We want a foldable mini camera quadcopter to sell under our own name, in toy shops and online, as a first drone for older children and their parents. It's a cheap product and we expect about 200,000 a year. It should stream live video to a phone, hold its position indoors without satellites and obey our existing 2.4 GHz handset. The camera has to look anywhere from level to straight down, and it's enough if that can be set before take-off. Two white lights show which end is the front.

Size class is about 200 mm between opposite rotors, on 95 mm propellers. Folded, with the propellers on, it has to go into a pouch 165 x 100 x 80 mm inside. Keep it under 120 g ready to fly. It runs on the single 3.7 V, 650 mAh lithium cell we already buy (25 x 40 x 8 mm), and the box will promise 11 minutes of flight. The battery has to come out by hand and charge outside the aircraft from a 5 V USB lead. Children are rough, so each foot must take 5 N in a hard landing, each arm 0.3 N m from a hand forcing it past either end of its fold, and the camera 0.05 N m in the same way.

A contract toy moulder will build it and assemble it by hand with electric screwdrivers. They won't take a tool with more than three slides, and they want no more than five kinds of screw on the line.

## Design

**What the brief comes down to**

The pouch, the mass and the cell settle most of this aircraft. The structural cases are 5 N up at each foot, about 68 mm from the arm's hinge, 0.3 N m on each fold stop, and 0.05 N m on the camera's stops. Full thrust is put at 0.6 N a rotor, which is far below the landing load.

**1. Fold the arms on two levels**

The hinge axes are 75 mm apart fore and aft, and each arm with its leg reaches 73 mm. Arms on one level would have to fold side by side. Each pod is 17.6 mm wide, so the folded aircraft would grow from 87 to about 122 mm, and the pouch allows 100.

So the front arms sit high and the rear arms 24 mm lower. The front ones fold back 107.5° and the rear ones forward 111.5°, under them. The heads of the rear blade screws pass 1.3 mm below the front arms.

**2. Fold the blades too**

A rigid 95 mm propeller turned along a folded front arm would stick out past the tail. The length would be 92 + 25.5 + 47.2 = 165 mm, all that the pouch has. Each propeller therefore has two separate PP blades on posts 4.2 mm from the shaft. Spin throws them out, and they give way when they hit something. At up to 12,500 rpm the first blow can still hurt a child's fingers or eyes, so before release each propeller needs a guard, which the model that follows still lacks, and which comes off for the pouch. The four may weigh 120 - 109 = 11 g at most, or 2.7 g each. Still to be worked out are a hoop that light which keeps fingers out and stays off the blades when it's knocked, and a clip that holds it to the pod and comes off by hand. The guards' cost in flight time has to be tested. Diagonal rotors turn the same way, so there are two hands of blade.

**3. Drive the propellers directly**

A small brushed motor is cheaper, but it runs best several times faster than a 95 mm propeller, so each pod would need gears, and brushes wear. I take a bought 1103 brushless motor instead.

- At 8,000 rpm/V it gives 60 / (2π x 8,000) = 1.19 N mm per ampere, so 2.4 N mm at its steady 2 A.
- Hover needs an estimated 1.8 N mm at 9,400 rpm.
- At 12,500 rpm, thrust is (12,500 / 9,400)² = 1.8 times hover. Torque rises to 3.2 N mm, which takes about 3.1 A with the motor's own losses, against a 4 A peak rating.

The price is four motor controllers on the main board.

**4. Hinges that a child can force**

Each arm is an ABS channel, 11.8 mm deep, open below and closed by a cover. Its root turns on a hollow 5 mm post, through which a shell screw passes.

- *Landing, arm:* just outboard of the hinge the moment is 5 x 60 = 300 N mm. With a 1.15 mm roof and 0.9 mm walls the section has about 440 mm⁴, which gives about 5 MPa.
- *Landing, hinge:* the front root bears up on a rib in the canopy, 8 mm outboard, with 5 x 74.2 / 14.2 = 26 N. The rear root bears on a ring of 3.7 mm radius with 5 x 74.2 / 9.9 = 37 N.
- *Forced open:* the stop meets the arm 6 to 8.3 mm from the pivot, so it takes 300 / 7.2 = 42 N. The post, 12.5 mm long and held at both ends, sees about 12 MPa. Forced folded, the arm bears farther out, so the post sees no more.

A rubber ring under each root takes up the 0.2 mm of end play. Acetal leaf springs snap behind cams at both ends of the fold. The nose still stands on the cam's flank there, so it presses the arm on its stop.

**5. A camera set by friction**

A servo would add mass, wiring and cost for something the child does once before take-off. The camera turns on two pins instead. A rubber ring of 1 mm cord, squeezed to 0.8 mm on each pin, is there to hold the setting. At level the case meets the yoke's bridge 4 mm from the axis, so 0.05 N m becomes 12.5 N. The 1.2 mm bridge sees about 21 MPa with that force at mid-span.

**6. A battery that slides out at the tail**

A door with a loose cell and a plug asks too much of a child. The cell goes into a welded PP case, 28.1 mm wide in a 28.5 mm bay. Keels underneath keep it from going in upside down, and a sprung latch with about 1 mm of bite catches behind the tail wall.

The pack's board has a 15 A fuse and cell protection. Three 6 A blades a pole carry 18 A, against about 13 A at full thrust, or 15 A with a freshly charged cell. That's the fuse's whole rating, so its time-current curve has to be checked for such bursts. The USB lead plugs into the same socket on the pack. Its charger isn't in the model yet.

**7. Boards, leads and radio**

- The main board, 29 x 62 mm, lies above the battery on the cage. The Wi-Fi video module and the optical-flow module, which holds position, sit on the belly cover.
- The pressure sensor is under open-cell foam, which calms the propellers' wash.
- The antenna for the handset's signal is a 31 mm whip, a quarter wave at 2.4 GHz. It lies across the nose, 45 mm ahead of the main board's copper.
- Three leads run inside each arm, round the post and out through a window in the root, with a slack loop for the fold. They are soldered to the main board.

**Making it**

- **Shells, arms, covers, camera case:** ABS, injection moulded. At 200,000 a year the tools pay for themselves. Most walls are 0.9 to 1.35 mm. Faces where the mould halves shut on each other lean 3.5°.
- **Slides:** the top shell needs three, one for each flank's slots and one for the button's hole. The camera yoke needs two, and the lower body and the battery case one each.
- **Battery case and blades:** PP, moulded. **Detent springs:** acetal, moulded. **Propeller hubs:** nylon, moulded. **Lamp lenses:** clear PC, moulded.
- **Hinge shims, foam, camera window:** die-cut.
- **Bought:** motors, cell, camera, Wi-Fi and flow modules, connectors, rubber rings and screws.
- **Screws:** four kinds, 50 in all: thread-forming 1.4 x 4 and 1.4 x 5, M1.4 for blades, M1.6 for motors.

**Putting it together**

1. Build the camera in its yoke, the four arms with motors and covers, the nose with its lamps, and the battery.
2. Put the modules, rear arms and rear detent spring on the belly cover.
3. Screw the camera to the lower body, then add the front arms, their spring, the antenna and the nose.
4. Screw on the belly cover and plug in the camera through the open deck.
5. Fit the battery cage and main board, solder twelve motor leads and the antenna's, and plug in the modules and lamps.
6. Close the top shell with six screws from below.
7. Fit hubs and blades, then slide in the battery.

A blade changes with one screw. Changing an arm means opening the shell and soldering.

**Check against the brief**

| Target | Verdict |
|---|---|
| About 200 mm between rotors, 95 mm propellers | Met: 204 and 94.4 mm |
| Pouch 165 x 100 x 80 mm | Met: about 146 x 87 x 69 mm, blades stowed and guards off |
| Under 120 g | The budget is 95 g, but the parts add up to an estimated 109 g. Under the limit without the propeller guards, to be weighed with them |
| 11 minutes of flight | **Missed.** 2.4 Wh / 15.3 W is 9.4 minutes to empty, about 8 in use, and less with the propeller guards |
| 5 N at each foot | About 5 of the 40 MPa at which ABS yields, in the arm's channel; leg, pod and hinge bearings to be tested |
| 0.3 N m on an arm | About 12 of those 40 MPa in the posts; the stops to be tested |
| 0.05 N m on the camera | About 21 of those 40 MPa in the bridge; lug, pins and screws to be tested |
| Camera level to straight down | Met: 0 to 90°; the rings' grip in flight to be tested |
| Battery out by hand, charged outside | The pack slides out by hand, latch force to be tested; charging not shown until the lead's charger is designed and tested |
| Handset, video, position hold | Not shown: the main board's circuit and software are to be worked out, with your handset's protocol, and tested |
| Two white front lights, the 25 x 40 x 8 mm cell | Met: two 3 mm LEDs in the nose; the cell fits its case |
| Three slides, five kinds of screw | Met: three and four |
| Hand assembly with electric screwdrivers | Open: it also takes soldering, glue and an ultrasonic weld, so the moulder has to be asked |
| A first drone for older children | **Missed** until the propellers have guards: a bare blade can hurt fingers or eyes. Toy-safety and radio approvals are still to be had |
| Cheap | Not costed: parts, tools and labour have to be priced against a target from you |

The weak spots are still open. The box can't promise 11 minutes with this cell, nor with a larger one of its kind: at 120 g that takes about 650 x 11 / 8 x (120 / 109)^1.5 = 1,030 mAh, and the 9 g it adds to the present 15.5 g cell leaves 2 g for four guards and a larger pack. Before release, will you agree to print the time measured with the guards on, which will be under 8 minutes? Thrust falls as the cell empties, to an estimated 1.6 times the weight at 3.5 V, or 1.6 x 109 / 120 = 1.45 times with 11 g of guards. The voltage at which it must land has to be set by that. The detent leaves stay bent at rest, so their grip will relax somewhat; what remains has to be worked out from acetal's creep before release. Fifty screws are a lot of hand work for a cheap product. The lower body's wide 0.9 mm deck is thin to fill, so its first mouldings need a close look.

design.py (build123d, millimetres) builds the pieces and their assembly, and ends with product, the parts list, where each made piece names the folder of its shop programs. Its other words: bodies: what moves as one, the first standing still; joins: how the copies of a body hold; joints: a tree, each at 0 in the pose drawn; stops: copies that meet at the end of a range; cables: drawn only; order: each copy with the way it comes from, and how far; show: about six seconds of the product at work; bends: pressed aside as the other moves; limbs: a latch, tab or flap that bends as part of its piece; yearly: how many are made in a year; spec: the ratings, loads, sizes and flows of such a product; drives: what moves each axis; balances: it walks, flies, swims or balances. Part 1 of 3:

FILE: design.py
"""Folding mini camera quadcopter: about 200 mm between opposite rotors, 95 mm propellers, one 3.7 V 650 mAh cell."""

import functools
import math

from build123d import *


# Sizes are in the airframe's own axes: hinges and rotors along z, nose toward -y, left side toward +x.
PITCH, STANCE_DROP = 5.7, 7.2  # it stands nose down on its four feet
STANCE = Pos(0, 0, -STANCE_DROP) * Rot(PITCH, 0, 0)
SIDES = (1, -1)  # left, right
WALL, DRAFT, PIN_DRAFT, PLAY = 0.9, 0.7, 0.6, 0.1
SHUT_OFF, INSIDE_ROUND = 3.5, 0.5  # lean of the edges at which the mould's halves shut; radius in the corners between walls
FAR = 120  # reach of a cut that goes right through
LEAD_IN = 0.4  # chamfer on posts, pegs, spigots and the mouths that take them

# Thread-forming screws of 1.4 and what takes them
SCREW_D, SCREW_HEAD, SCREW_HEAD_H, SHORT, LONG = 1.4, 2.7, 1.16, 4, 5
PILOT, CLEARANCE, COUNTERBORE, BOSS, POST = 1.1, 1.6, 3.0, 3.2, 5.0

# Arms and their hinges
ARM_LENGTH, ARM_DEPTH, ARM_ROOT_HALF, ARM_TIP_HALF = 63, 11.8, 5.3, 4.3
FRONT_PIVOT, FRONT_TOP, FRONT_OPEN, FRONT_FOLD = (22, -36.5), 53, -27.5, 107.5
REAR_PIVOT, REAR_TOP, REAR_OPEN, REAR_FOLD = (19.5, 38.3), 29, 31, -111.5
ROOT_R, ROOT_TOP, HUB_R, PIVOT_BORE, ROOT_DRAFT = 6.3, 1.15, 3.7, 5.2, 0.8
ROOF_ACROSS = [(-9, -0.6), (-4.9, -0.1), (2.8, 2.5), (9, -0.3)]  # the roof rises toward the rear edge
ROOT_RAMP, POD_RAMP, RAMP_RISE = {True: (16.5, 21.5), False: (8.5, 14)}, (ARM_LENGTH - 15, ARM_LENGTH - 8), 3  # and ends in a ramp at root (front, rear) and pod
FLARE = (11, 3, 7.4)  # starts and ends so far from the rotor's axis, and half its width there
POD_R, CUP_R, CUP_DEPTH, SEAT = 8.8, 7.5, 3.4, 1.2
LEG_TOP = [(9.4, 6.1, 4.5), (2, 6.6, 1)]  # half outlines from the rotor's axis outward
LEG_FOOT = [(7.3, 5.7, 2.8), (2.4, 6, 1)]
LEG_CORE_TOP, LEG_CORE_FOOT = [(7, 5.1, 3.7), (3, 5.6, 0.4)], [(6.3, 4.6, 2.6), (3.4, 4.9, 0.3)]
LEG_PAD = [(-5, 8.9, 3.3), (-5.8, 10.1, 3.1), (-ARM_DEPTH, 10.3, 3.3), (-16, 9.9, 3.1), (-16.8, 8.5, 3.1)]  # z, reach, half width
COVER_SCREW, COVER_T, CAP_HEIGHT = ARM_LENGTH - 4.4, 1.0, 1.5
COVER_SLOTS, COVER_SLOT = (14.5, 25, 35.5, 46), (9.2, 4.4)  # let the motor's leads cool
COVER_LEDGES, LEDGE_REACH = (11, 25.5, 40), 0.8  # ribs on both walls of the channel, on whose ends the cover lies
SHIM, SHIM_D, SHIM_BORE = 0.5, 12.4, 5.5
RING_ROOM = 0.7  # for a rubber ring between shim and hub, which lifts the root through its end play and stays a fifth squeezed
FRONT_WINDOW, REAR_WINDOW, WINDOW_W, WINDOW_H = 160, 182, 4.2, 3.2  # where the leads leave the root
THRUST_RIB = (14, 1.1, 1)  # in the canopy, along an open front arm, on whose root it bears: length, thickness, and how far its middle lies outboard
STOP_FACE = (6, 8.3)  # an open arm lies on its stop between these distances from the pivot

# Detents. At either end of the fold a nose still stands on its cam's flank, and presses the arm on its stop.
FRONT_NOSE, REAR_NOSE, DETENT_LEAD = 180, 155, 10  # where the nose bears, and how far past it a cam rests
CAM_R, CAM_AT, NOSE_R, PRELOAD = 0.8, 6.1, 1.1, 0.3
LEAF, LEAF_LENGTH, LEAF_HEIGHT, LEAF_BACK = (2.1, 1.3), 13, 4.6, 1.3  # thickness at root and tip; its face lies so far behind the nose's tip
SPRING_PLATE, SPRING_DEPTH, SPRING_WINDOW, SPRING_RIB = 1.2, 7.2, 3.2, (1.1, 3.6)  # the rib ties the leaves' roots together
FRONT_SPRING, REAR_SPRING = (9.2, -53, 49.3), (7.6, 24.2, 21.5)  # screw x, y and seat z

# Canopy. Rows: y, crease x, crease z, crown, height of the bevel that raises the middle panel, half width, drop across the shoulder, z where the side begins.
# At the nose the shoulders arch up again, into a brow over each lamp.
CANOPY = [(-94, 14.4, 62.2, 0.6, 0.7, 27.3, -0.6, 56), (-82, 15.0, 63.9, 0.7, 1.2, 27.8, -0.5, 56), (-66, 15.9, 66.0, 1.0, 1.4, 28.6, 0, 56.5),
          (-48, 16.3, 66.9, 1.3, 1.4, 28.8, 0.4, 56.5), (-31, 16.0, 66.8, 1.5, 1.4, 28.0, 1.8, 56.5), (-20, 15.2, 66.2, 1.7, 1.5, 22.2, 3.8, 56.5),
          (-8, 14.0, 65.2, 1.7, 1.6, 16.9, 3.4, 57), (12, 13.3, 63.1, 1.6, 1.6, 16.9, 2.6, 57), (36.5, 12.6, 59.7, 1.2, 1.5, 16.9, 2.2, 54.5)]
TAIL_CAP = [(30, 12, 59.2, 1.2, 0.6, 17.2, 3.4, 52), (38, 12, 58.4, 1.1, 0.6, 17.2, 2.8, 51.5), (46, 12, 57.3, 1.0, 0.6, 17.2, 2, 50.5), (51, 12, 55.4, 0.9, 0.6, 17.2, 1.6, 49)]
SHELL_WALL, BEVEL, FULLNESS, TAIL_STEP = 0.95, 58, 0.75, 0.3  # slope of the bevel; fullness of the shoulder's curve; the tail cap is so much narrower than the flank
CREST, CREST_REACH, CREST_MORE = -40, 22, 0.4  # the crown's wall swells where it ties the front hinges together
FLANK, TAIL, DECK = 17.2, 49.5, 34
# The nose in plan, left half: the band stands forward, and sweeps back to the facets that carry the lamps.
LAMP, LAMP_FACET, LAMP_TURN = (22, 56), -84, 15
NOSE = [(0, -92, 90), (15.4, -90.8, 3), *[(x, LAMP_FACET + (x - LAMP[0]) * math.tan(math.radians(LAMP_TURN)), r) for x, r in ((18, 2), (32, 0))]]
# The tray under the canopy. Rows: y, half width, underside z, radius there
TRAY = [(-94, 27.3, 52.5, 5.4), (-82, 27.8, 49.5, 5.4), (-66, 28.6, 45.4, 5.4), (-48, 28.8, 40.1, 4.4), (-31, 28, 36, 3), (-5, 28, 30, 3)]
TRAY_END = [(32, -37.5), (23.5, -28.6, 3), (18.3, -28.2), (20.9, -15.9, 1), (17.2, -9.8, 6), (15.5, -6)]  # in plan: round the root, and along a folded arm
EAR = [(15, 16.5), (21.7, 27.6, 8), (25.9, 34, 6), (25.9, 42.5, 8), (23.7, TAIL - 0.3, 2)]
EAR_UNDER, EAR_WAIST, EAR_TOP, EAR_RIDGE = 31, 38.6, 45, [(13.4, 13), (15, 26), (15.8, 34), (16, 43), (15.8, TAIL - 0.6)]
SHELF, SHELF_FROM, SHELF_TO = FRONT_TOP - ARM_DEPTH - PLAY - SHIM, -45.7, -27.6  # the front roots turn on it
SEAM_FRONT = [(-100, 57.6), (SHELF_FROM - 0.7, 49.6)]  # side views: y, z
SEAM_REAR = [(-24, 56.2), (-16.9, 56.2), (-15.8, SHELF), (-9, SHELF), (20, DECK), (70, DECK)]
TOP_SEAM = [*SEAM_FRONT, (SHELF_FROM - 0.3, 53.8), (-32, 53.8), *SEAM_REAR]
LOW_SEAM = [*SEAM_FRONT, (SHELF_FROM, SHELF), (SHELF_TO, SHELF), (SHELF_TO + 1.1, 56.2), *SEAM_REAR]
FLANK_SLOTS = [(18.7, 49.4, 24, 2.2), (39.5, 49, 2.4, 7)]  # y, z, length, height

# Lower body and belly
CAMERA_BAY, BAY_ROOF = [(18.6, -95), (18.6, -63), (16, -52), (16, -46.5)], [(-100, 52.3), (-40, 43.1)]  # between the tray's two keels: half plan and side view
CHIN = [(-34.9, 13), (-55, 55)]
CHIN_VENTS, CHIN_VENT_PITCH, CHIN_VENT = 10, 2.9, (1.7, 24.5, 37)  # width, from, to
LEAD_WINDOW = (8.4, 38.2, 42)  # in the chin, for the camera's plug: width, from, to
SIDE_VENTS = [(-29.5, 3, 2.2), (-24.5, 3.4, 2.6), (-18.5, 1.6, 4.5)]  # y, length, height over the rim
SIDE_WALL, HULL_WALL, DECK_FRONT = 1.15, 1.35, -35  # upright walls of both shells, and the shelf; the hull under the deck
BELLY, BELLY_RIM = [(-60, 24), (4, 15.2), (70, 15.2)], 1.4
BELLY_EAR = [(FLANK - 0.25, 24.9), (21.5, 28.3, 6), *EAR[2:]]
BELLY_FLOOR = [(14.5, -36.5, 1), (14.5, 30, 1), (12.5, 35, 1), (12.5, 46.5, 1)]  # thinner than the rim
VENT_W, VENT_PITCH = 3.1, 4.3  # slots in the belly and under the nose
BELLY_VENTS = [(-30, 11, 4), (-13.5, 13, 6), (4, 12, 6), (20, 4, 6), (30, 7, 5), (40.5, 10, 5)]  # y, length, count
RECESS = (23, 47.9)  # the rear root's opening in the flank
CHEEK = [(FLANK - 0.3, RECESS[0] - 0.5), (15.3, 31.2), (14.2, 31), (FLANK - HULL_WALL - 0.1, RECESS[0] - 0.5)]  # its front wall, the folded stop
WING = [(23.4, TAIL - 0.5, 1), (15.5, TAIL - 0.5), (15.5, 47.2), (20.4, 47.2)]  # carries the open stop of a rear arm
STOP_WEB = (2, 9.6, 69, REAR_TOP + 0.4)  # ties that stop to the thrust ring: thickness, reach and angle from the pivot, underside z
STOP_PAD = [(28.3, -47.6), (25.4, -46.4)]  # backs the open stop of a front arm
DECK_WINDOWS = [(0, -23, 27, 8.4), (0, -28, 16, 10), (0, 18, 24.4, 57)]  # x, y, width, length
NOSE_VENTS = [(-71, 12, 6), (-57.5, 12, 3)]  # let air in over the camera: y, length, count
NOSE_SCREW, BELLY_SCREW = (23, -59, 52), (11.5, -31, 28)  # x, y, top of the post

# Nose
FASCIA_BACK, FASCIA_FOOT, FASCIA_WALL, FASCIA_SINK = -78.8, 50.3, 1.0, 0.3
BAND_UNDER, BAND_ACROSS = [(-100, 58.6), (-80, 51.2)], [(21.2, 45), (14.2, 57), (14.2, 65)]  # the band between the lamps is cut back underneath
POD, POD_ROUND, POD_RIM, POD_RISE, POD_LEAN = (8.6, 9.8), 3.9, 1.1, 1.2, 8  # the rounded rim of a lamp; it leans out at the top, as a hood
LENS_D, LENS_RIM, LENS_STEM, LED_D = 5, 0.7, (3.6, 1.6), 3  # the stem across, and how far it ends behind the rim's face
LAMP_DOME = (3.2, 0.6)  # radius and rise of a lens's dome
LAMP_BOARD_Y, LAMP_BOARD, LAMP_SCREW, LAMP_SCREW_UP, LAMP_PADS = -77.3, (50.6, 7.6), 11, 1.2, 1.8
GATE_NOTCH = (3.6, 1.2)  # in the tray's front edge, for the vestige of the fascia's gate

# Camera
TILT_AXIS, TILT = (-70.3, 37.2), 90
CASE, CASE_ROUND, CASE_FRONT, CASE_WALL, COLLAR = (23, 16.4), 3.8, 9.8, 1.0, (6.2, 12.1)
BEZEL, BEZEL_ROUND, BEZEL_WIDE, BEZEL_T, WINDOW = (21, 14.4), 3, 1.1, 1.0, 0.5
PANE = (BEZEL[0] - 2 * (BEZEL_WIDE + PLAY), BEZEL[1] - 2 * (BEZEL_WIDE + PLAY), BEZEL_ROUND - BEZEL_WIDE - PLAY)
PANE_HOLE = 6  # the lens looks through the black face
LEAD_NOTCH = (4.9, 3, -5)  # in the back half, open toward the front half, so that the lead is laid in: x, width, top
CASE_SCREWS, CASE_SEAT = [(7.2, 4), (-7.2, -4)], 2
MODULE, MODULE_FROM, MODULE_TO, BARREL = 8.5, CASE_FRONT - CASE_WALL, 4, 6.6
DRUM_R, DRUM_IN, DRUM_OUT, DRUM_CAP = 8, 12.9, 18.2, 1.1
TRUNNION, ORING_CORD, BRIDGE, YOKE_TOP = 5, 1, (4, 8.3), 9.5
SHOULDER = TRUNNION + 2 * ORING_CORD + 0.1  # on a cap's pin: it carries the friction ring in through the drum
YOKE_SCREW = (15.9, 0)  # x, y from the tilt axis

# Motors (1103 outrunner: two M1.6 on a circle of 9 in the foot, two M1.4 in the bell, shaft 1.5) and propellers
CAN_R, CAN_FROM, CAN_TOP, SHAFT, MOTOR_HOLES, MOTOR_FOOT = 7, 2.5, 9.1, 1.5, 4.5, 2.2
BEARING, BEARINGS_AT, STACK, BELL_TOP = (4, 2), (0.2, 4.5), (3, 6), 1.6  # bearings 681X
HUB_FLATS = 11.4  # the gate's vestige stands on one of them, clear of the bell's rim
HUB_Z, HUB_D, BLADE_PIVOT, BLADE_PIN, EYE_D, EYE_H, BLADE_HEAD = 8.6, 12.6, 4.2, 3.2, 5.1, 3.8, 5.2
MOTOR_SCREW = (1.6, 3, 3.8, 0.8)  # thread, length, and its wide head across and high
BLADE_SCREW, BLADE_PLAY = 6.5, 0.24  # each screw goes through its post into the bell, and leaves the blade free
POST_TOP, BELL_WINDOWS = WALL + EYE_H + BLADE_PLAY, (60, 120, 240, 300)
BLADE_MID, BLADE_SWING, STOW_SPLAY = 2.6, (-110, 125), 12  # a blade swings until it all but meets the hub or its fellow
# Blade rows: x, leading edge, trailing edge, pitch angle, thickness
BLADE = [(1.7, 1.3, -1.3, 20, 1.9), (4, 2.8, -3.6, 21, 1.4), (7.5, 4.8, -5.6, 20.5, 1.15), (12.5, 6.2, -6.0, 19, 1.0), (20, 5.6, -5.3, 16.5, 0.95),
         (31, 4.2, -4.0, 13, 0.9), (40, 3.2, -3.0, 10.5, 0.85), (42.2, 2.7, -2.7, 10, 0.8), (43, 1.9, -2.2, 10, 0.8)]
# Rotors: name, front, side, turning (1 anticlockwise from above), angle as it stands.
ROTORS = [("front left", True, 1, -1, 83), ("front right", True, -1, 1, 119), ("rear left", False, 1, 1, 144), ("rear right", False, -1, -1, 49)]
BLADE_POSE = {"front right": (13, -14)}

# Battery: pouch cell 802540
CELL, CELL_Y = (25, 40, 8), 8.2
PACK_HALF, PACK_FRONT, PACK_HEIGHT, PACK_Z, PACK_WALL = 14.05, -11.1, 10.5, DECK + PLAY, 0.7
BAY_HALF, BAY_TOP, BAY_LEAD_IN = 14.25, 45.7, 0.7
# The latch hangs under the pack's floor between two keels, which run on to the nose as its key.
LATCH_HALF, LATCH_ROOT, LATCH_END, LATCH_UNDER, LATCH_THICK = 5, 33, 53.5, 30.4, (2.3, 1.3)  # thickness at root and tab
BARB, CATCH, LATCH_PRESS = 1.2, TAIL - HULL_WALL - 0.35, 6
KEY_X, KEY_W, KEY_DEPTH = LATCH_HALF + 1.8, 1, 1.3
PACK_BOARD, PACK_BOARD_AT, PACK_PEG, CELL_PADS = (26, 16.4), (-1.7, 37), (10, -6.8), (5.8, 5)
CONTACTS, CONTACT_PITCH = 6, 2  # three blades for each pole
CONTACT_Z, CONTACT_BLOCK, CONTACT_Y = 40.3, (13, 3.8, 7), PACK_FRONT - WALL - 2 * PLAY
CAGE_LUG, CAGE_REAR_LUG, LUG_T, CAGE_PEG, PEG = (9.7, -14.8), (17.7, 45.6), 1.2, (15, 43.6), (1.2, 3)
CAGE_END, ARCH_TOP, CAGE_ARCHES = TAIL - 3.4, 44.6, [(4, 22.8), (29.5, 22.8)]  # y, length

# Boards and modules
BOARD_T, BOARD_ROUND = 0.8, 2
MAIN_BOARD, MAIN_AT = (29, 62), (13.5, 49)  # width and length; middle y and underside z
MAIN_SCREWS = [(s * 11.5, y) for y in (-9, 41) for s in SIDES]
PIN_PITCH, SOCKET_H, PLUG_H = 1.25, 4.2, 5.6  # Molex PicoBlade
MOTOR_PADS, PAD_PITCH = {True: (12.4, -1), False: (12.4, 9.7)}, 2.4  # plated holes for the leads of a front and a rear motor
WIFI_SOCKET, FLOW_SOCKET, LAMP_SOCKET, BAROMETER, ANTENNA_PAD = (-4.2, -9), (4.2, -9), (10.5, -15), (7, 34), (-12.5, 34.5)
SWITCH_Y, SWITCH_BODY, PLUNGER, BUTTON_TRAVEL = 42.6, (4.7, 3.5, 1.65), (2.6, 1, 0.9), 0.3  # Panasonic EVQPUJ
BUTTON_Y, BUTTON_Z = SWITCH_Y + SWITCH_BODY[1] / 2 + PLUNGER[1], MAIN_AT[1] + BOARD_T + 0.85
BUTTON, BUTTON_STEM, BUTTON_FLANGE, BUTTON_LENGTH = (7, 3), 1.2, 1.35, 4.5  # the flange floats 0.25 inside the tail's wall
FOAM, CELL_PAD = (7, 3), (18, 20, 2.5)
BAROMETER_FOAM = (8.6, 34.8)  # open-cell, stuck to the board round the sensor and clear of the inertial sensor
WIFI, WIFI_AT, WIFI_SCREWS, CAMERA_SOCKET = (20, 24), (-13.5, 23.5), [(7.5, -22.5), (-7.5, -4.5)], (0, -4)
FLOW, FLOW_AT, FLOW_SCREW, FLOW_LENS = (19, 11), (14, 20.4), 7.2, 4.4
WIFI_ANTENNA, ANTENNA = (0.8, 31), (1.2, 31)  # a quarter wave at 2.4 GHz
ANTENNA_AT, SADDLE_X = (-62.5, 51), 9  # the radio's whip lies across the nose in two saddles, clear of copper and cell: y, z


# ---------------------------------------------------------------- sketches and bodies that the pieces share

def tan(angle):
    return math.tan(math.radians(angle))


def polar(radius, angle, about=(0, 0)):
    return about[0] + radius * math.cos(math.radians(angle)), about[1] + radius * math.sin(math.radians(angle))


def level(z):
    return Plane.XY.offset(z)


def facing(y):
    """The plane across the aircraft at y, with x and z as its axes; it faces the nose."""
    return Plane.XZ.offset(-y)


def pair(x, *rest):
    return [(side * x, *rest) for side in SIDES]


def whole(half):
    """A plan from its left half, nose first."""
    return [*half, *[(-c[0], *c[1:]) for c in reversed(half) if c[0]]]


def oblong(width, length, radius=0, at=(0, 0)):
    return [(at[0] + u * width / 2, at[1] + v * length / 2, radius) for u, v in ((1, -1), (1, 1), (-1, 1), (-1, -1))]


def outline(corners, plane=Plane.XY, inset=0):
    """A sketch through corners (u, v) or (u, v, radius), drawn smaller by inset."""
    if sum(a[0] * b[1] - b[0] * a[1] for a, b in zip(corners, [*corners[1:], corners[0]])) < 0:
        corners = corners[::-1]
    points, arcs = [Vector(*c[:2]) for c in corners], []
    for k, corner in enumerate(corners):
        before, after = (points[k] - points[k - 1]).normalized(), (points[(k + 1) % len(points)] - points[k]).normalized()
        turn = math.atan2(before.cross(after).Z, before.dot(after))
        inward = Vector(-before.Y - after.Y, before.X + after.X).normalized()
        tip = points[k] + inward * (inset / math.cos(turn / 2))
        radius = max(corner[2] - math.copysign(1, turn) * inset, 0.2) if len(corner) > 2 and corner[2] else 0
        run, rise = radius * math.tan(abs(turn) / 2), math.copysign(radius * (1 / math.cos(turn / 2) - 1), turn)
        arcs.append([plane.from_local_coords(p) for p in ((tip - before * run, tip + inward * rise, tip + after * run) if radius else (tip,))])
    edges = []
    for arc, following in zip(arcs, [*arcs[1:], arcs[0]]):
        edges += [Edge.make_three_point_arc(*arc)] if len(arc) == 3 else []
        edges.append(Edge.make_line(arc[-1], following[0]))
    return Face(Wire(edges))


def drafted(corners, z0, z1, inset=0, draft=DRAFT, plane=Plane.XY):
    """The two sketches of a wall that narrows from z0 to z1."""
    return [outline(corners, plane.offset(z0), inset), outline(corners, plane.offset(z1), inset + abs(z1 - z0) * tan(draft))]


def pin(d, root, tip, draft=PIN_DRAFT, plane=Plane.XY):
    """A drafted boss or core pin, d across at its tip."""
    wide, narrow = d / 2 + abs(tip - root) * tan(draft), d / 2
    start = plane.offset(min(root, tip))
    return Solid.make_cone(*((wide, narrow) if root < tip else (narrow, wide)), abs(tip - root), start) if draft else Solid.make_cylinder(narrow, abs(tip - root), start)


def spigot(d, root, tip, lead_in=LEAD_IN, draft=PIN_DRAFT, plane=Plane.XY):
    """A pin with a chamfer at its tip."""
    body = pin(d, root, tip, draft, plane)
    rims = body.edges().filter_by(GeomType.CIRCLE).sort_by(Axis(plane.origin, plane.z_dir))
    return body.chamfer(lead_in, None, [rims[-1 if tip > root else 0]])


def funnel(d, mouth, depth):
    """The chamfer at the mouth of a hole; depth is negative downward."""
    return pin(d - 2 * PLAY, mouth, mouth + depth + math.copysign(PLAY, depth), 45)


def under(line, lift=0, plane=Plane.YZ):
    """All that lies under a line of the side view."""
    corners = [*[(u, z + lift) for u, z in line], (line[-1][0], -FAR), (line[0][0], -FAR)]
    return Solid.extrude(outline(corners, plane.offset(-FAR)), plane.z_dir * 2 * FAR)


def height(line, u):
    (u0, z0), (u1, z1) = next((a, b) for a, b in zip(line, line[1:]) if u <= b[0])
    return z0 + (z1 - z0) * (u - u0) / (u1 - u0)


def blended(rows, count):
    """Rows at even steps, on curves through the given ones that never overshoot."""
    steps = [math.hypot(b[0] - a[0], max(abs(v - u) for u, v in zip(a[1:], b[1:])) / 2) for a, b in zip(rows, rows[1:])]
    rates = [[(v - u) / h for u, v in zip(a, b)] for a, b, h in zip(rows, rows[1:], steps)]
    slopes = [rates[0], *([2 * p * q / (p + q) if p * q > 0 else 0 for p, q in zip(a, b)] for a, b in zip(rates, rates[1:])), rates[-1]]
    out = []
    for i in range(count):
        s, k = sum(steps) * i / (count - 1), 0
        while k < len(steps) - 1 and s > steps[k]:
            s, k = s - steps[k], k + 1
        t, h = s / steps[k], steps[k]
        out.append([(1 + 2 * t) * (1 - t) ** 2 * a + t * (1 - t) ** 2 * h * p + t * t * (3 - 2 * t) * b + t * t * (t - 1) * h * q
                    for a, b, p, q in zip(rows[k], rows[k + 1], slopes[k], slopes[k + 1])])
    return out


def canopy_section(y, crease, z, crown, bevel, half, shoulder, side, wall, taper):
    """Crown, bevel, shoulder and side at y, drawn smaller by wall. taper: how fast the side runs in, in plan."""
    lean = tan(DRAFT + 0.2)
    line = [Vector(crease / 2, z + crown), Vector(crease, z), Vector(crease + bevel / tan(BEVEL), z - bevel), Vector(half - 0.25, z - bevel - shoulder), Vector(half, side), Vector(half + (side - 25) * lean, 25)]
    normals = [Vector((b - a).Y, -(b - a).X).normalized() for a, b in zip(line, line[1:])]
    shifts = [(m + n) * (wall / (1 + m.dot(n))) for m, n in zip(normals, [*normals[1:], normals[-1]])]
    edge = [p + Vector(s.X * (math.hypot(SIDE_WALL / SHELL_WALL, taper) if k > 1 else 1), s.Y) for k, (p, s) in enumerate(zip(line[1:], shifts))]
    top, foot, corner, start, low = edge
    profile = [top, foot, foot + (corner - foot) * FULLNESS, start + (corner - start) * FULLNESS, start, low]
    left, right = [[Vector(s * p.X, y, p.Y) for p in profile] for s in SIDES]
    thicker = wall * (0.1 + CREST_MORE * math.exp(-((y - CREST) / CREST_REACH) ** 2))
    return Wire([Edge.make_bezier(right[0], Vector(0, y, top.Y + 2 * crown - thicker), left[0]), Edge.make_line(*left[:2]), Edge.make_bezier(*left[1:5]), Edge.make_line(*left[4:]),
                 Edge.make_line(left[5], right[5]), Edge.make_line(right[5], right[4]), Edge.make_bezier(*right[4:0:-1]), Edge.make_line(right[1], right[0])])


@functools.cache
def canopy(wall=0, tail=False):
    rows = blended(TAIL_CAP, 7) if tail else blended(CANOPY, 36)
    tapers = [(b[5] - a[5]) / (b[0] - a[0]) for a, b in zip([rows[0], *rows], [*rows[1:], rows[-1]])]
    if not tail:  # the room ends short of the step before the tail cap
        rows[-1] = [b + (a - b) * 1.5 * wall / (rows[-1][0] - rows[-2][0]) for a, b in zip(*rows[-2:])]
    return Solid.make_loft([canopy_section(*row, wall, taper) for row, taper in zip(rows, tapers)])


@functools.cache
def upper_form(wall=0):
    """The top shell's outer body, or with wall the room in it, which is open at the nose."""
    ridge = [(*top, *low[2:]) for top, low in zip(EAR_RIDGE, EAR)]
    waist = [(0.4 * low[0] + 0.6 * top[0], 0.4 * low[1] + 0.6 * top[1], *low[2:]) for top, low in zip(EAR_RIDGE, EAR)]
    with BuildPart() as cap:
        add(canopy(wall, tail=True))
        loft(drafted(whole([(FLANK - TAIL_STEP, 0), (FLANK - TAIL_STEP, TAIL, 2.3)]), DECK - 2, DECK + 40, wall * SIDE_WALL / SHELL_WALL - 2 * tan(DRAFT)), ruled=True, mode=Mode.INTERSECT)
    with BuildPart() as form:
        add(canopy(wall))
        if not wall:
            loft(drafted(whole([*NOSE, (NOSE[-1][0], FAR)]), 20, 75, -35 * tan(DRAFT)), ruled=True, mode=Mode.INTERSECT)
        add(cap.part)
        loft([outline(whole(EAR), level(DECK - 3), wall), outline(whole(EAR), level(DECK + 0.6 - wall * 0.6), wall + 0.1),
              outline(whole(waist), level(EAR_WAIST - wall * 0.6), wall), outline(whole(ridge), level(EAR_TOP - wall * 0.5), wall)], ruled=True)
    return form.part


@functools.cache
def keel(wall=0):
    """The tray's rounded section, which deepens from the lamps to the front hinges."""
    more = wall * (SIDE_WALL / WALL - 1.07)  # its upright sides are thicker than its floor
    sections = [outline(whole([(half - (55 - z) * tan(DRAFT) - more, z, radius), (half + 10 * tan(DRAFT) - more, 65)]), facing(y), wall * 1.07) for y, half, z, radius in blended(TRAY, 14)]
    return Solid.make_loft([sketch.outer_wire() for sketch in sections])


def camera_bay(wall=0):
    """The hollow between the keels, in which the camera hangs."""
    with BuildPart() as bay:
        loft(drafted(whole(CAMERA_BAY), 37, 55, -wall * SIDE_WALL / WALL - 10 * tan(SHUT_OFF), SHUT_OFF), ruled=True)
        add(under(BAY_ROOF, wall * 1.02), mode=Mode.INTERSECT)
    return bay.part


@functools.cache
def tray_form(wall=0):
    """The shallow tray under the canopy, or with wall the room in it, which is open at the nose."""
    plan, side = whole([*([(NOSE[-1][0], -FAR)] if wall else NOSE), *TRAY_END]), wall * SIDE_WALL / WALL
    with BuildPart() as form:
        loft(drafted(plan, 58, SHELF - SIDE_WALL + side, side + 0.12), ruled=True)
        add(keel(wall), mode=Mode.INTERSECT)
        add(camera_bay(wall), mode=Mode.SUBTRACT)
    return form.part


@functools.cache
def hull_form(wall=0):
    """The hull with its slanted chin, or with wall the room that the upper mould half forms in it."""
    plan = whole([(FLANK, -60), (FLANK, TAIL, 2.6)])
    top = 59 if wall else 57
    with BuildPart() as form:
        loft(drafted(plan, top, 13, wall - (top - 37) * tan(DRAFT)), ruled=True)
        extrude(outline([*[(y + wall, z) for y, z in CHIN], (-FAR, 55), (-FAR, 0), (CHIN[0][0], 0)], Plane.YZ), FAR, both=True, mode=Mode.SUBTRACT)
    return form.part


def hold_form():
    """The room under the deck."""
    with BuildPart() as hold:
        loft(drafted(whole([(FLANK, DECK_FRONT - 3 - HULL_WALL), (FLANK, TAIL - 0.15, 2.6)]), 12, DECK - WALL, HULL_WALL - 0.14, 0.55), ruled=True)
        fillet(hold.edges().group_by(Axis.Z)[-1].sort_by(Axis.Y)[1:], INSIDE_ROUND)
    return hold.part


def deck_form(top):
    """All that lies under that height, behind the deck's leaning front edge."""
    return under([(DECK_FRONT - DECK * tan(SHUT_OFF), 0), (DECK_FRONT - (DECK - top) * tan(SHUT_OFF), top), (FAR, top)])


def recess_form():
    """The openings in both flanks for the rear roots."""
    profile = [(RECESS[0] - 0.1, 10), (RECESS[1] + 0.1, 10), (RECESS[1] - 0.15, EAR_UNDER), (RECESS[0] + 0.15, EAR_UNDER)]
    return Solid.extrude(outline(profile, Plane.YZ.offset(-FAR)), (2 * FAR, 0, 0))


def bay_mouth():
    """The opening for the battery in the tail, which flares outward."""
    profile = whole([(BAY_HALF + (BAY_TOP - DECK + 2) * tan(SHUT_OFF), DECK - 2), (BAY_HALF, BAY_TOP)])
    stations = ((TAIL - 3, 0), (TAIL - BAY_LEAD_IN, 0), (TAIL + 1, -1 - BAY_LEAD_IN))
    return Solid.make_loft([outline(profile, facing(y), inset).outer_wire() for y, inset in stations], True)


def bay_sill():
    """The chamfer on the deck's rear edge, and the notch that lets the pack's keels and latch through."""
    edge = [(TAIL - BAY_LEAD_IN - 1, DECK + 1), (TAIL + 0.5, DECK - BAY_LEAD_IN - 0.5), (TAIL + 0.5, DECK + 1)]
    half, low = KEY_X + KEY_W / 2 + 0.4, LATCH_UNDER - 0.15
    notch = [(-half, low), (half, low), (half + 0.2, DECK + 1), (-half - 0.2, DECK + 1)]
    return [Solid.extrude(outline(edge, Plane.YZ.offset(-BAY_HALF - 0.2)), (2 * BAY_HALF + 0.4, 0, 0)), Solid.extrude(outline(notch, facing(TAIL - 5)), (0, 20, 0))]


def flank_slots(side):
    return [Solid.extrude(outline(oblong(length, high, 0.8, (y, z)), Plane.YZ.offset(side * (FLANK - 2))), (side * 4, 0, 0)) for y, z, length, high in FLANK_SLOTS]


def button_hole():
    return Solid.extrude(outline(oblong(*BUTTON, 1.3, (0, BUTTON_Z)), facing(TAIL - 2), -0.15), (0, 4, 0))


def chin_slot(x, wide, low, high):
    inner = [(z, y + 1.8) for y, z in CHIN]
    profile = [(height(inner, z) - through, z) for z, through in ((low, 0), (high, 0), (high, 4), (low, 4))]
    return Solid.extrude(outline(profile, Plane.YZ.offset(x - wide / 2)), (wide, 0, 0))


def chin_vents():
    return [*[chin_slot((k - (CHIN_VENTS - 1) / 2) * CHIN_VENT_PITCH, *CHIN_VENT) for k in range(CHIN_VENTS)], chin_slot(0, *LEAD_WINDOW)]


def vent_slots(rows, z):
    return [outline(oblong(VENT_W, length, 1, ((k - (count - 1) / 2) * VENT_PITCH, y)), level(z)) for y, length, count in rows for k in range(count)]


def beam_half(x):
    """Half an arm's width at its lower edge, so far from the pivot."""
    return ARM_ROOT_HALF + (ARM_TIP_HALF - ARM_ROOT_HALF) * x / (ARM_LENGTH - POD_R)


def root_under(front):
    return (FRONT_TOP if front else REAR_TOP) - ARM_DEPTH


def stop_face(front, z):
    """Two points in plan on the flank of an open left arm, at that height."""
    pivot, top, angle, hand = (FRONT_PIVOT, FRONT_TOP, FRONT_OPEN, -90) if front else (REAR_PIVOT, REAR_TOP, REAR_OPEN, 90)
    return [polar(beam_half(x) - (z - top + ARM_DEPTH) * tan(DRAFT), angle + hand, polar(x, angle, pivot)) for x in STOP_FACE]


def canopy_socket():
    """The hole through the deck for one of the canopy's rear bosses."""
    return pin(BOSS + 0.2, DECK + 1, REAR_TOP - 1).fuse(funnel(BOSS + 0.3, DECK, -2 * LEAD_IN))


def band_cut(wall=0):
    """What is cut away under the band between the lamps, from fascia and tray alike."""
    (y0, z0), (y1, z1) = BAND_UNDER
    with BuildPart() as cut:
        extrude(outline([(y0, z0), (y1, z1), (y1, 46), (y0, 46)], Plane.YZ, -wall), FAR, both=True)
        loft(drafted(whole(BAND_ACROSS), -y0 + 2, -y1 - 2, -wall - (y1 - y0 + 2) * tan(SHUT_OFF), SHUT_OFF, Plane.XZ), ruled=True, mode=Mode.INTERSECT)
    return cut.part


def screw_well(root, top):
    """The counterbore and hole in a hollow post."""
    return pin(COUNTERBORE, root, top - WALL).fuse(pin(CLEARANCE, top - WALL, top + 1, 0))


def pilot(mouth, depth):
    """The hole for a thread-forming screw; depth is negative downward."""
    return pin(PILOT, mouth, mouth + depth, 0)


# ---------------------------------------------------------------- airframe

def make_top_shell():
    with BuildPart() as inside:
        for side in SIDES:
            with Locations(hinge_place(True, side)):
                add(Solid.make_loft([sketch.outer_wire() for sketch in drafted(oblong(*THRUST_RIB[:2], at=(THRUST_RIB[2], 0)), PLAY, 15, 0, -0.55)], True))
        for x, y, tip, root in ((*FRONT_PIVOT, FRONT_TOP + PLAY, 68), (*NOSE_SCREW, 68), (*REAR_PIVOT, DECK - 1, 46)):
            with Locations(*pair(x, y)):
                add(pin(BOSS, root, tip))
        add(upper_form(SHELL_WALL / 2), mode=Mode.INTERSECT)
    with BuildPart() as shell:
        add(upper_form())
        add(upper_form(SHELL_WALL), mode=Mode.SUBTRACT)
        add(under(TOP_SEAM), mode=Mode.SUBTRACT)
        add(inside.part)
        with Locations(*pair(*REAR_PIVOT)):
            add(spigot(BOSS - 0.1, DECK - 1, REAR_TOP + PLAY, 0.3))
        for x, y, tip in ((*FRONT_PIVOT, FRONT_TOP + PLAY), NOSE_SCREW, (*REAR_PIVOT, REAR_TOP + PLAY)):
            with Locations(*pair(x, y)):
                add(pilot(tip, LONG + 0.5), mode=Mode.SUBTRACT)
        add([bay_mouth(), button_hole(), *flank_slots(1), *flank_slots(-1)], mode=Mode.SUBTRACT)
    return shell.part


def side_vents():
    slots = [(y, length, height(BELLY, y) + BELLY_RIM + high) for y, length, high in SIDE_VENTS]
    return [Solid.extrude(outline([(y - length / 2 - 0.3, 12), (y + length / 2 + 0.3, 12), (y + length / 2, top, 0.5), (y - length / 2, top, 0.5)], Plane.YZ.offset(-FAR)), (2 * FAR, 0, 0))
            for y, length, top in slots]


def make_lower_body():
    yoke_y, yoke_top = TILT_AXIS[0], TILT_AXIS[1] + YOKE_TOP
    with BuildPart() as rooms:
        add(hull_form(SIDE_WALL))
        add(deck_form(DECK), mode=Mode.SUBTRACT)
        fillet(rooms.edges().filter_by_position(Axis.Z, DECK - PLAY, DECK + PLAY).sort_by(Axis.Y)[1:], INSIDE_ROUND)
        add([hold_form(), tray_form(WALL)])
    with BuildPart() as body:
        add([hull_form(), tray_form()])
        loft(drafted(whole(EAR), DECK, EAR_UNDER, 0.05, 2), ruled=True)
        add([rooms.part, recess_form(), band_cut()], mode=Mode.SUBTRACT)
        loft(drafted(whole([(15, RECESS[0] + 0.5), *BELLY_EAR[1:-1], (23.7, TAIL - 1.1, 2)]), EAR_UNDER - 1, DECK - WALL, 1.15), ruled=True, mode=Mode.SUBTRACT)
        add(under(LOW_SEAM), mode=Mode.INTERSECT)
        for side in SIDES:
            loft(drafted([(side * c[0], *c[1:]) for c in (*WING, *stop_face(False, DECK - 0.5))], DECK - 0.5, 13), ruled=True)
            loft(drafted([(side * x, y) for x, y in CHEEK], DECK - 0.5, 13, -0.1, 0.55), ruled=True)
        add(under(BELLY, BELLY_RIM), mode=Mode.SUBTRACT)
        add([*chin_vents(), *side_vents(), *bay_sill()], mode=Mode.SUBTRACT)
        for x, y, width, length in DECK_WINDOWS:
            extrude(outline(oblong(width, length, 2, (x, y)), level(DECK - 2)), 3, mode=Mode.SUBTRACT)
        extrude(vent_slots(NOSE_VENTS, 44.5), 6, mode=Mode.SUBTRACT)
        thick, reach, angle, underside = STOP_WEB
        web = [polar(across * thick / 2, angle + 90, polar(along, angle, REAR_PIVOT)) for along, across in ((0, 1), (0, -1), (reach, -1), (reach, 1))]
        for side in SIDES:
            loft(drafted([(side * x, y) for x, y in web], DECK - 0.5, underside), ruled=True)
        with Locations(*pair(*REAR_PIVOT)):  # thrust rings over the rear roots
            add(pin(2 * HUB_R, DECK - 0.5, REAR_TOP + PLAY))
            add(canopy_socket(), mode=Mode.SUBTRACT)
        with BuildPart():  # the front arms' open stops, which meet each flank at its lower edge
            foot = SHELF - 0.5
            for side in SIDES:
                loft(drafted([(side * x, y) for x, y in (*stop_face(True, 2 * root_under(True) - foot), *STOP_PAD)], foot, SEAM_FRONT[1][1] - PLAY), ruled=True)
            add(tray_form(), mode=Mode.INTERSECT)
        for x, y, top in ((*FRONT_PIVOT, FRONT_TOP + PLAY), NOSE_SCREW):  # hollow posts for the shell screws
            with BuildPart():
                with Locations(*pair(x, y)):
                    add(spigot(POST, SHELF - 0.5, top))
                add(keel(WALL / 2), mode=Mode.INTERSECT)
            with Locations(*pair(x, y)):
                add(screw_well(SHELF - 2, top), mode=Mode.SUBTRACT)
        with Locations(*pair(*FRONT_SPRING[:2])):
            add(pin(BOSS, 45.3, FRONT_SPRING[2]))
            add(pilot(FRONT_SPRING[2], -3.2), mode=Mode.SUBTRACT)
        for x, y, tip in (BELLY_SCREW, (*CAGE_LUG, DECK - 4), (*CAGE_REAR_LUG, DECK - 4)):  # bosses under the deck
            with Locations(*pair(x, y)):
                add(pin(BOSS, DECK - 0.5, tip))
                add(pilot(tip, 7), mode=Mode.SUBTRACT)
        for peg in pair(*CAGE_PEG):
            extrude(outline(oblong(*PEG, at=peg), level(DECK - 2), -PLAY), 3, mode=Mode.SUBTRACT)
        contact_back = CONTACT_Y - CONTACT_BLOCK[1]
        loft(drafted(oblong(CONTACT_BLOCK[0], 1.4, at=(0, contact_back - 0.75)), DECK - 0.5, CONTACT_Z + 2), ruled=True)  # backs the battery contacts
        loft(drafted(oblong(14, 1.3, at=(0, (LAMP_BOARD_Y + FASCIA_BACK) / 2)), 49.5, 53.6), ruled=True)  # the fascia and its board straddle this rib
        extrude(outline(oblong(GATE_NOTCH[0], 2 * GATE_NOTCH[1] - PLAY, 0.5, (0, BAND_UNDER[1][0])), level(48)), 3, mode=Mode.SUBTRACT)
        for side in SIDES:  # seats for the camera yoke
            loft(drafted(oblong(6, 7, 1, (side * 16.3, yoke_y)), 48.4, yoke_top, 0, 2), ruled=True)
        with Locations(*pair(YOKE_SCREW[0], yoke_y + YOKE_SCREW[1])):
            add([pin(COUNTERBORE + 0.1, 52, yoke_top + 1.6), pin(CLEARANCE, 45, 52, 0)], mode=Mode.SUBTRACT)
        for x, in pair(SADDLE_X):  # for the antenna
            loft(drafted(oblong(1.3, ANTENNA[0] + 2.2, at=(x, ANTENNA_AT[0])), 47.1, ANTENNA_AT[1]), ruled=True)
            add(pin(ANTENNA[0] + 0.05, x - 1, x + 1, 0, Plane((0, *ANTENNA_AT), z_dir=(1, 0, 0))), mode=Mode.SUBTRACT)
    return body.part


def make_belly_cover():
    rim = [(FLANK - 0.25, -38.6, 1), *BELLY_EAR]
    with BuildPart() as plate:
        loft(drafted(whole(rim), 24, 14, -0.1, 2), ruled=True)
        add(under(BELLY, BELLY_RIM), mode=Mode.INTERSECT)
    with BuildPart() as cover:
        for y in (-12, 16):  # tabs that locate it in the hull
            loft(drafted(oblong(2 * (FLANK - HULL_WALL) - 0.5, 8, at=(0, y)), 14, 26, -0.1), ruled=True)
        add(under(BELLY, BELLY_RIM + 1), mode=Mode.INTERSECT)
        add(plate.part)
        with BuildPart(mode=Mode.SUBTRACT):
            loft(drafted(whole(BELLY_FLOOR), 27, 14), ruled=True)
            add(under(BELLY, WALL), mode=Mode.SUBTRACT)
        for x, y, top in ((*REAR_PIVOT, REAR_TOP + PLAY), BELLY_SCREW):
            with Locations(*pair(x, y)):
                add(spigot(POST, 14, top))
                add(screw_well(13, top), mode=Mode.SUBTRACT)
        for x, y, top in (*pair(*REAR_SPRING), *pair(FLOW_SCREW, *FLOW_AT), *[(x, y, WIFI_AT[1]) for x, y in WIFI_SCREWS]):
            with Locations((x, y)):
                add(pin(BOSS, 14, top))
                add(pilot(top, -3.8), mode=Mode.SUBTRACT)
        add(under(BELLY), mode=Mode.SUBTRACT)
        extrude(vent_slots(BELLY_VENTS, 14), 8, mode=Mode.SUBTRACT)
        with Locations((0, FLOW_AT[0])):  # the flow sensor looks through here
            add(pin(FLOW_LENS + 0.4, 14, 18, 8), mode=Mode.SUBTRACT)
    return cover.part


def nose_form(wall=0):
    """All that lies behind the fascia's face, or with wall behind its back."""
    return Solid.extrude(outline(whole([*NOSE, (NOSE[-1][0], -50)]), level(30), FASCIA_SINK + wall), (0, 0, 60))


LAMP_FACE = LAMP_FACET + FASCIA_SINK / math.cos(math.radians(LAMP_TURN)) - LENS_RIM  # y of a lens's middle


def lamp_slab(front, back):
    """All that lies between two planes parallel to a lamp's facet; the origin is the middle of the lens's face."""
    slab = [(u, u * tan(LAMP_TURN) + v) for u, v in ((-6, front), (6, front), (6, back), (-6, back))]
    return Solid.extrude(outline(slab, level(-8)), (0, 0, 16))


def lamp_places():
    return [Pos(side * LAMP[0], LAMP_FACE, LAMP[1]) * Rot(0, 90 - 90 * side, 0) for side in SIDES]


def lamp_pod():
    """The left lamp's rim, and the recess in it."""
    shape, front = oblong(*POD, POD_ROUND, LAMP), LAMP_FACE + LENS_RIM - POD_RISE
    with BuildPart() as rim:
        loft(drafted(shape, 80, 90, -0.06, 1, Plane.XZ), ruled=True)
        split(bisect_by=Plane((LAMP[0], front, LAMP[1]), z_dir=(tan(LAMP_TURN), -1, -tan(POD_LEAN))), keep=Keep.BOTTOM)
        add(nose_form(FASCIA_WALL / 2), mode=Mode.SUBTRACT)
    with BuildPart() as recess:
        loft(drafted(shape, 90, 80, POD_RIM - 0.1, 1, Plane.XZ), ruled=True)
        add(lamp_places()[0] * lamp_slab(-5, LENS_RIM), mode=Mode.INTERSECT)
    return rim.part, recess.part


def make_fascia():
    rim, recess = lamp_pod()
    with BuildPart() as bosses:  # for the lamp board
        with Locations(*pair(LAMP_SCREW, 0, LAMP[1] + LAMP_SCREW_UP)):
            add(pin(BOSS, -NOSE[0][1], -LAMP_BOARD_Y, plane=Plane.XZ))
            add(pin(PILOT, -LAMP_BOARD_Y, 8 - LAMP_BOARD_Y, 0, Plane.XZ), mode=Mode.SUBTRACT)
        add(nose_form(FASCIA_WALL / 2), mode=Mode.INTERSECT)
        add(band_cut(FASCIA_WALL / 2), mode=Mode.SUBTRACT)
    with BuildPart() as room:
        add(nose_form(FASCIA_WALL))
        add(band_cut(FASCIA_WALL), mode=Mode.SUBTRACT)
    with BuildPart() as fascia:  # it fills the mouth that the two shells leave
        extrude(outline(oblong(FAR, 30, at=(0, FASCIA_FOOT + 15)), facing(FASCIA_BACK)), 20)
        for form in (nose_form(), keel(WALL + PLAY), canopy(SHELL_WALL + 1.5 * PLAY)):
            add(form, mode=Mode.INTERSECT)
        add([band_cut(), room.part], mode=Mode.SUBTRACT)
        add([bosses.part, rim, rim.mirror(Plane.YZ)])
        add([recess, recess.mirror(Plane.YZ)], mode=Mode.SUBTRACT)
        with Locations(*lamp_places()):
            add(pin(LENS_STEM[0] + PLAY, -3, 1, 0, Plane.XZ), mode=Mode.SUBTRACT)
    return fascia.part


def make_lamp_lens():
    """A dome with a flat rim, which lies on the floor of its recess."""
    with BuildPart() as lens:
        add(pin(LENS_D, -3, 3, 0, Plane.XZ))
        add(lamp_slab(0, LENS_RIM), mode=Mode.INTERSECT)
        with BuildPart():
            with Locations(polar(LAMP_DOME[0] - LAMP_DOME[1], 90 + LAMP_TURN)):
                Sphere(LAMP_DOME[0])
            add(lamp_slab(-1, 0), mode=Mode.INTERSECT)
        with BuildPart():  # the stem that centres it in the fascia
            add(spigot(LENS_STEM[0], 1, -LENS_STEM[1], 0.3, 0, Plane.XZ))
            add(lamp_slab(LENS_RIM, 8), mode=Mode.INTERSECT)
    return lens.part


CAGE_BACK = Plane((0, CAGE_END, DECK), z_dir=(0, 1, tan(SHUT_OFF)))


def cage_arches():
    lean = (ARCH_TOP - DECK + 1) * tan(SHUT_OFF)
    profiles = [[(y - length / 2, DECK - 1), (y + length / 2, DECK - 1), (y + length / 2 - lean, ARCH_TOP, 2), (y - length / 2 + lean, ARCH_TOP, 2)] for y, length in CAGE_ARCHES]
    return [Solid.extrude(outline(profile, Plane.YZ.offset(-FAR)), (2 * FAR, 0, 0)) for profile in profiles]


def make_battery_cage():
    front, roof = PACK_FRONT, BAY_TOP + WALL
    plan = whole([(BAY_HALF + WALL, front - WALL, 1.3), (BAY_HALF + WALL, TAIL)])
    with BuildPart() as cage:
        loft(drafted(plan, DECK, roof, -0.28, 0.55), ruled=True)
        split(bisect_by=CAGE_BACK, keep=Keep.BOTTOM)
        for side in SIDES:
            extrude(outline(oblong(5, 5.6, 1, (side * CAGE_LUG[0], CAGE_LUG[1] + 0.4)), level(DECK)), LUG_T)
            extrude(outline(oblong(5.2, 5.6, 1, (side * (CAGE_REAR_LUG[0] - 0.7), CAGE_REAR_LUG[1] - 0.9)), level(DECK)), LUG_T)
        loft(drafted(whole([(BAY_HALF, front, 0.3), (BAY_HALF, TAIL)]), DECK, BAY_TOP, -0.12, 0.55), ruled=True, mode=Mode.SUBTRACT)
        add(cage_arches(), mode=Mode.SUBTRACT)
        for peg in pair(*CAGE_PEG):
            loft([outline(oblong(*PEG, at=peg), level(DECK - down), inset) for down, inset in ((0, 0), (1, 0), (1.6, 0.3))], ruled=True)
        with Locations(*MAIN_SCREWS):
            add(pin(BOSS, roof, MAIN_AT[1]))
            add(pilot(MAIN_AT[1], -5), mode=Mode.SUBTRACT)
        with Locations(*pair(*CAGE_LUG), *pair(*CAGE_REAR_LUG)):
            add(pin(CLEARANCE, DECK, DECK + 2, 0), mode=Mode.SUBTRACT)
        extrude(outline(oblong(25, 41, 2, (0, 17.5)), level(BAY_TOP - 1)), 3, mode=Mode.SUBTRACT)
        loft(drafted(oblong(CONTACT_BLOCK[0] + 0.6, 10, 0.5, (0, front + 1)), DECK - 1, roof + 1), ruled=True, mode=Mode.SUBTRACT)
        extrude(outline(oblong(16, 5, 1, (0, CAGE_END)), level(BAY_TOP - 1)), 3, mode=Mode.SUBTRACT)
    return cage.part

def make_power_button():
    """Along z, from the face that presses the switch."""
    with BuildPart() as button:
        loft(drafted(oblong(3, 1.4, 0.3), BUTTON_STEM, 0, 0, 1), ruled=True)
        extrude(outline(oblong(BUTTON[0] + 2, BUTTON[1] + 1.2, 1.2), level(BUTTON_STEM)), BUTTON_FLANGE)
        loft(drafted(oblong(*BUTTON, 1.3), BUTTON_STEM + BUTTON_FLANGE, BUTTON_LENGTH, 0, 1), ruled=True)
        fillet(button.edges().group_by(Axis.Z)[-1], 0.4)
    return button.part


# ---------------------------------------------------------------- arms: x along the arm from its hinge, z = 0 at its top

def leg_plan(half):
    return [(ARM_LENGTH + u, side * v, r) for side, part in ((1, half), (-1, half[::-1])) for u, v, r in part]


def beam_plan(start=0):
    """It narrows toward the pod, and flares into it."""
    side = [(start, beam_half(start), 0), (ARM_LENGTH - FLARE[0], beam_half(ARM_LENGTH - FLARE[0]), FLARE[0]), (ARM_LENGTH - FLARE[1], FLARE[2], 0)]
    return [*[(x, -y, r) for x, y, r in side], *side[::-1]]


def roof_along(front):
    return [(-8, 0), *zip((*ROOT_RAMP[front], *POD_RAMP), (0, RAMP_RISE, RAMP_RISE, 0)), (ARM_LENGTH + 2, 0)]


def beam_form(front, wall=0):
    with BuildPart() as beam:
        loft(drafted(beam_plan(), -ARM_DEPTH - wall, 4, wall * (1 - tan(DRAFT))), ruled=True)
        add(under(ROOF_ACROSS, -wall * 1.08), mode=Mode.INTERSECT)
        add(under(roof_along(front), -wall * ROOT_TOP / WALL, Plane.XZ), mode=Mode.INTERSECT)
    return beam.part


def channel_section(front, x):
    """The way for the leads, with round corners under the roof."""
    rim = height([corner[:2] for corner in beam_plan()[:2:-1]], x) - WALL * (1.08 if x > POD_RAMP[0] else 1)
    ceiling = lambda y: min(height(ROOF_ACROSS, y) - 1.08 * WALL, height(roof_along(front), x) - ROOT_TOP)
    wall = lambda side, z: (side * (rim - (z + ARM_DEPTH) * tan(DRAFT)), z)
    ridge = ROOF_ACROSS[2][0] - 0.4
    corners = [wall(1, -ARM_DEPTH - 1), (*wall(1, ceiling(rim)), INSIDE_ROUND), (ridge, ceiling(ridge)), (*wall(-1, ceiling(-rim)), INSIDE_ROUND), wall(-1, -ARM_DEPTH - 1)]
    return outline(corners, Plane.YZ.offset(x))


def cover_ledge(x, side):
    """A rib from the channel's roof down to the cover."""
    plan = oblong(WALL, 2 * LEDGE_REACH, at=(x, side * (beam_half(x) - WALL)))
    return Solid.make_loft([sketch.outer_wire() for sketch in drafted(plan, COVER_T - ARM_DEPTH, RAMP_RISE, 0, -DRAFT)], True)


def root_hub():
    """The sleeve that turns on the post, with a round foot under the root's top."""
    end, top = -ARM_DEPTH - PLAY + RING_ROOM, 0.03 - ROOT_TOP
    profile = [(0, end), (HUB_R, end), (HUB_R + (top - end) * tan(ROOT_DRAFT), top, INSIDE_ROUND + PLAY), (ROOT_R, top), (ROOT_R, 0), (0, 0)]
    return Solid.revolve(outline(profile, Plane.XZ), 360, Axis.Z)


def hinge_place(front, side):
    x, y = FRONT_PIVOT if front else REAR_PIVOT
    angle = FRONT_OPEN if front else REAR_OPEN
    return Pos(side * x, y, FRONT_TOP if front else REAR_TOP) * Rot(0, 0, angle if side > 0 else 180 - angle)


def floor_plane(front, lift=0):
    """The floor, as a left arm sees it."""
    return Plane((STANCE * hinge_place(front, 1)).inverse() * Pos(0, 0, lift))


def leg_form(front, wall=0):
    """The leg, or with wall the core that hollows it from the motor's cup."""
    foot = (floor_plane(front).intersect(Axis((ARM_LENGTH + 5, 0, 0), (0, 0, 1)))).Z - 1.5
    top, low = ([[a + (b - a) * wall / WALL for a, b in zip(*corner)] for corner in zip(*outlines)] for outlines in ((LEG_TOP, LEG_CORE_TOP), (LEG_FOOT, LEG_CORE_FOOT)))
    with BuildPart() as leg:
        loft([outline(leg_plan(top), level(-ARM_DEPTH)), outline(leg_plan(low), level(foot))], ruled=True)
        if wall:
            loft(drafted(leg_plan(top), -ARM_DEPTH, -CUP_DEPTH + 1, 0, -DRAFT), ruled=True)
        split(bisect_by=floor_plane(front, wall * 1.2), keep=Keep.TOP)
    return leg.part


def cup_form():
    return pin(2 * CUP_R, 4, -CUP_DEPTH - SEAT, 1, Plane((ARM_LENGTH, 0, 0)))


def pod_room(wall):
    """The room under the motor's seat, inboard of the leg."""
    with BuildPart() as room:
        add(pin(2 * (POD_R - wall - 0.2), -ARM_DEPTH - 1, -CUP_DEPTH - SEAT * wall / WALL, DRAFT, Plane((ARM_LENGTH, 0, 0))))
        split(bisect_by=Plane((ARM_LENGTH + LEG_TOP[1][0] + 1 - wall, 0, -ARM_DEPTH), z_dir=(1, 0, tan(0.55))), keep=Keep.BOTTOM)
    return room.part


def lead_window(front):
    rim = -ARM_DEPTH
    profile = [(-WINDOW_W / 2 - 0.1, rim - 1), (WINDOW_W / 2 + 0.1, rim - 1), (WINDOW_W / 2, rim + WINDOW_H, 0.8), (-WINDOW_W / 2, rim + WINDOW_H, 0.8)]
    return Solid.extrude(outline(profile, Plane.YZ.offset(HUB_R + 0.4)), (5, 0, 0)).rotate(Axis.Z, FRONT_WINDOW if front else REAR_WINDOW)


def cam_angles(front):
    """The two cams on a root: one rests just past the detent when the arm is open, the other when it is folded."""
    nose, fold = (FRONT_NOSE - FRONT_OPEN, FRONT_FOLD) if front else (REAR_NOSE - REAR_OPEN, REAR_FOLD)
    lead = math.copysign(DETENT_LEAD, fold)
    return nose - lead, nose - fold + lead


@functools.cache
def arm(front):
    with BuildPart() as pod:
        add(pin(2 * POD_R - 0.3, -ARM_DEPTH, 0, DRAFT, Plane((ARM_LENGTH, 0, 0))))
        loft(drafted(leg_plan(LEG_TOP), -ARM_DEPTH, 0, 0, 1.2), ruled=True)
        fillet(pod.edges().group_by(Axis.Z)[-1], 0.45)
    with BuildPart() as channel:
        add(pin(2 * (ROOT_R - WALL) - PLAY, -ARM_DEPTH - 1, -ROOT_TOP, ROOT_DRAFT))
        fillet(channel.edges().group_by(Axis.Z)[-1], INSIDE_ROUND)
        loft([channel_section(front, x) for x in (0, *ROOT_RAMP[front], POD_RAMP[0], ARM_LENGTH - FLARE[0], POD_RAMP[1], ARM_LENGTH - FLARE[1])], ruled=True)
        add([cup_form(), root_hub(), *[cover_ledge(x, side) for x in COVER_LEDGES for side in SIDES]], mode=Mode.SUBTRACT)
    with BuildPart() as link:
        add(pin(2 * ROOT_R, -ARM_DEPTH, 0))
        fillet(link.edges().group_by(Axis.Z)[-1], 0.4)
        add([beam_form(front), pod.part])
        with Locations(*[polar(CAM_AT, angle) for angle in cam_angles(front)]):
            add(pin(2 * CAM_R, -ARM_DEPTH, -0.5))
        add([channel.part, pod_room(WALL), lead_window(front)], mode=Mode.SUBTRACT)
        add(leg_form(front))
        if front:  # the raised pad on the long legs
            loft([outline(oblong(2 * (reach - 8), 2 * half, 0.4, (ARM_LENGTH + 8, 0)), level(z)) for z, reach, half in LEG_PAD], ruled=True)
        with BuildPart(mode=Mode.SUBTRACT):
            add(cup_form())
            split(bisect_by=level(-CUP_DEPTH), keep=Keep.TOP)
        add([leg_form(front, WALL), pin(PIVOT_BORE, -ARM_DEPTH - 1, 0, ROOT_DRAFT)], mode=Mode.SUBTRACT)
        with Locations((COVER_SCREW, 0)):
            add(pin(BOSS, -CUP_DEPTH - SEAT, -ARM_DEPTH + WALL, 1.2))
            add(pilot(-ARM_DEPTH + WALL, 5), mode=Mode.SUBTRACT)
        for y, d in ((MOTOR_HOLES, 1.8), (0, 3.6), (-MOTOR_HOLES, 1.8)):  # motor screws and shaft clip
            with Locations((ARM_LENGTH, y)):
                add(pin(d, -CUP_DEPTH - SEAT, -CUP_DEPTH, 0), mode=Mode.SUBTRACT)
    return link.part


def make_front_left_arm():
    return arm(True)


def make_front_right_arm():
    return mirror(arm(True), Plane.XZ)


def make_rear_left_arm():
    return arm(False)


def make_rear_right_arm():
    return mirror(arm(False), Plane.XZ)


def make_arm_cover():
    """A strip that shuts the lead channel, and the cap under the pod. Its root end lies on the hinge shim."""
    pod_axis = Plane((ARM_LENGTH, 0, 0))
    with BuildPart() as cap:
        add(pin(2 * POD_R - 2, -ARM_DEPTH, -ARM_DEPTH - CAP_HEIGHT, 30, pod_axis))
        add(pin(2 * (POD_R - WALL) - 0.5, -ARM_DEPTH, -ARM_DEPTH + COVER_T, 2, pod_axis))
        split(bisect_by=Plane.YZ.offset(ARM_LENGTH + LEG_TOP[1][0] - 0.2), keep=Keep.BOTTOM)
    with BuildPart() as cover:
        extrude(outline(beam_plan(ROOT_R - 2), level(-ARM_DEPTH), WALL + 0.2), COVER_T)
        for x in COVER_SLOTS:
            extrude(outline(oblong(*COVER_SLOT, 1.5, (x, 0)), level(-ARM_DEPTH)), 2, mode=Mode.SUBTRACT)
        add(cap.part)
        with BuildPart(mode=Mode.SUBTRACT):
            add(pin(2 * (POD_R - WALL) - 2.6, 0, -ARM_DEPTH - CAP_HEIGHT + COVER_T, 2, pod_axis))
            split(bisect_by=Plane.YZ.offset(ARM_LENGTH + LEG_TOP[1][0] - 0.2 - SIDE_WALL), keep=Keep.BOTTOM)
        with Locations((COVER_SCREW, 0)):
            add(pin(POST, -ARM_DEPTH - 1, -ARM_DEPTH + WALL))
            add(screw_well(-ARM_DEPTH - 2, -ARM_DEPTH + WALL), mode=Mode.SUBTRACT)
    return cover.part


def make_hinge_shim():
    with BuildPart() as shim:
        with BuildSketch():
            Circle(SHIM_D / 2)
            Circle(SHIM_BORE / 2, mode=Mode.SUBTRACT)
        extrude(amount=SHIM)
    return shim.part
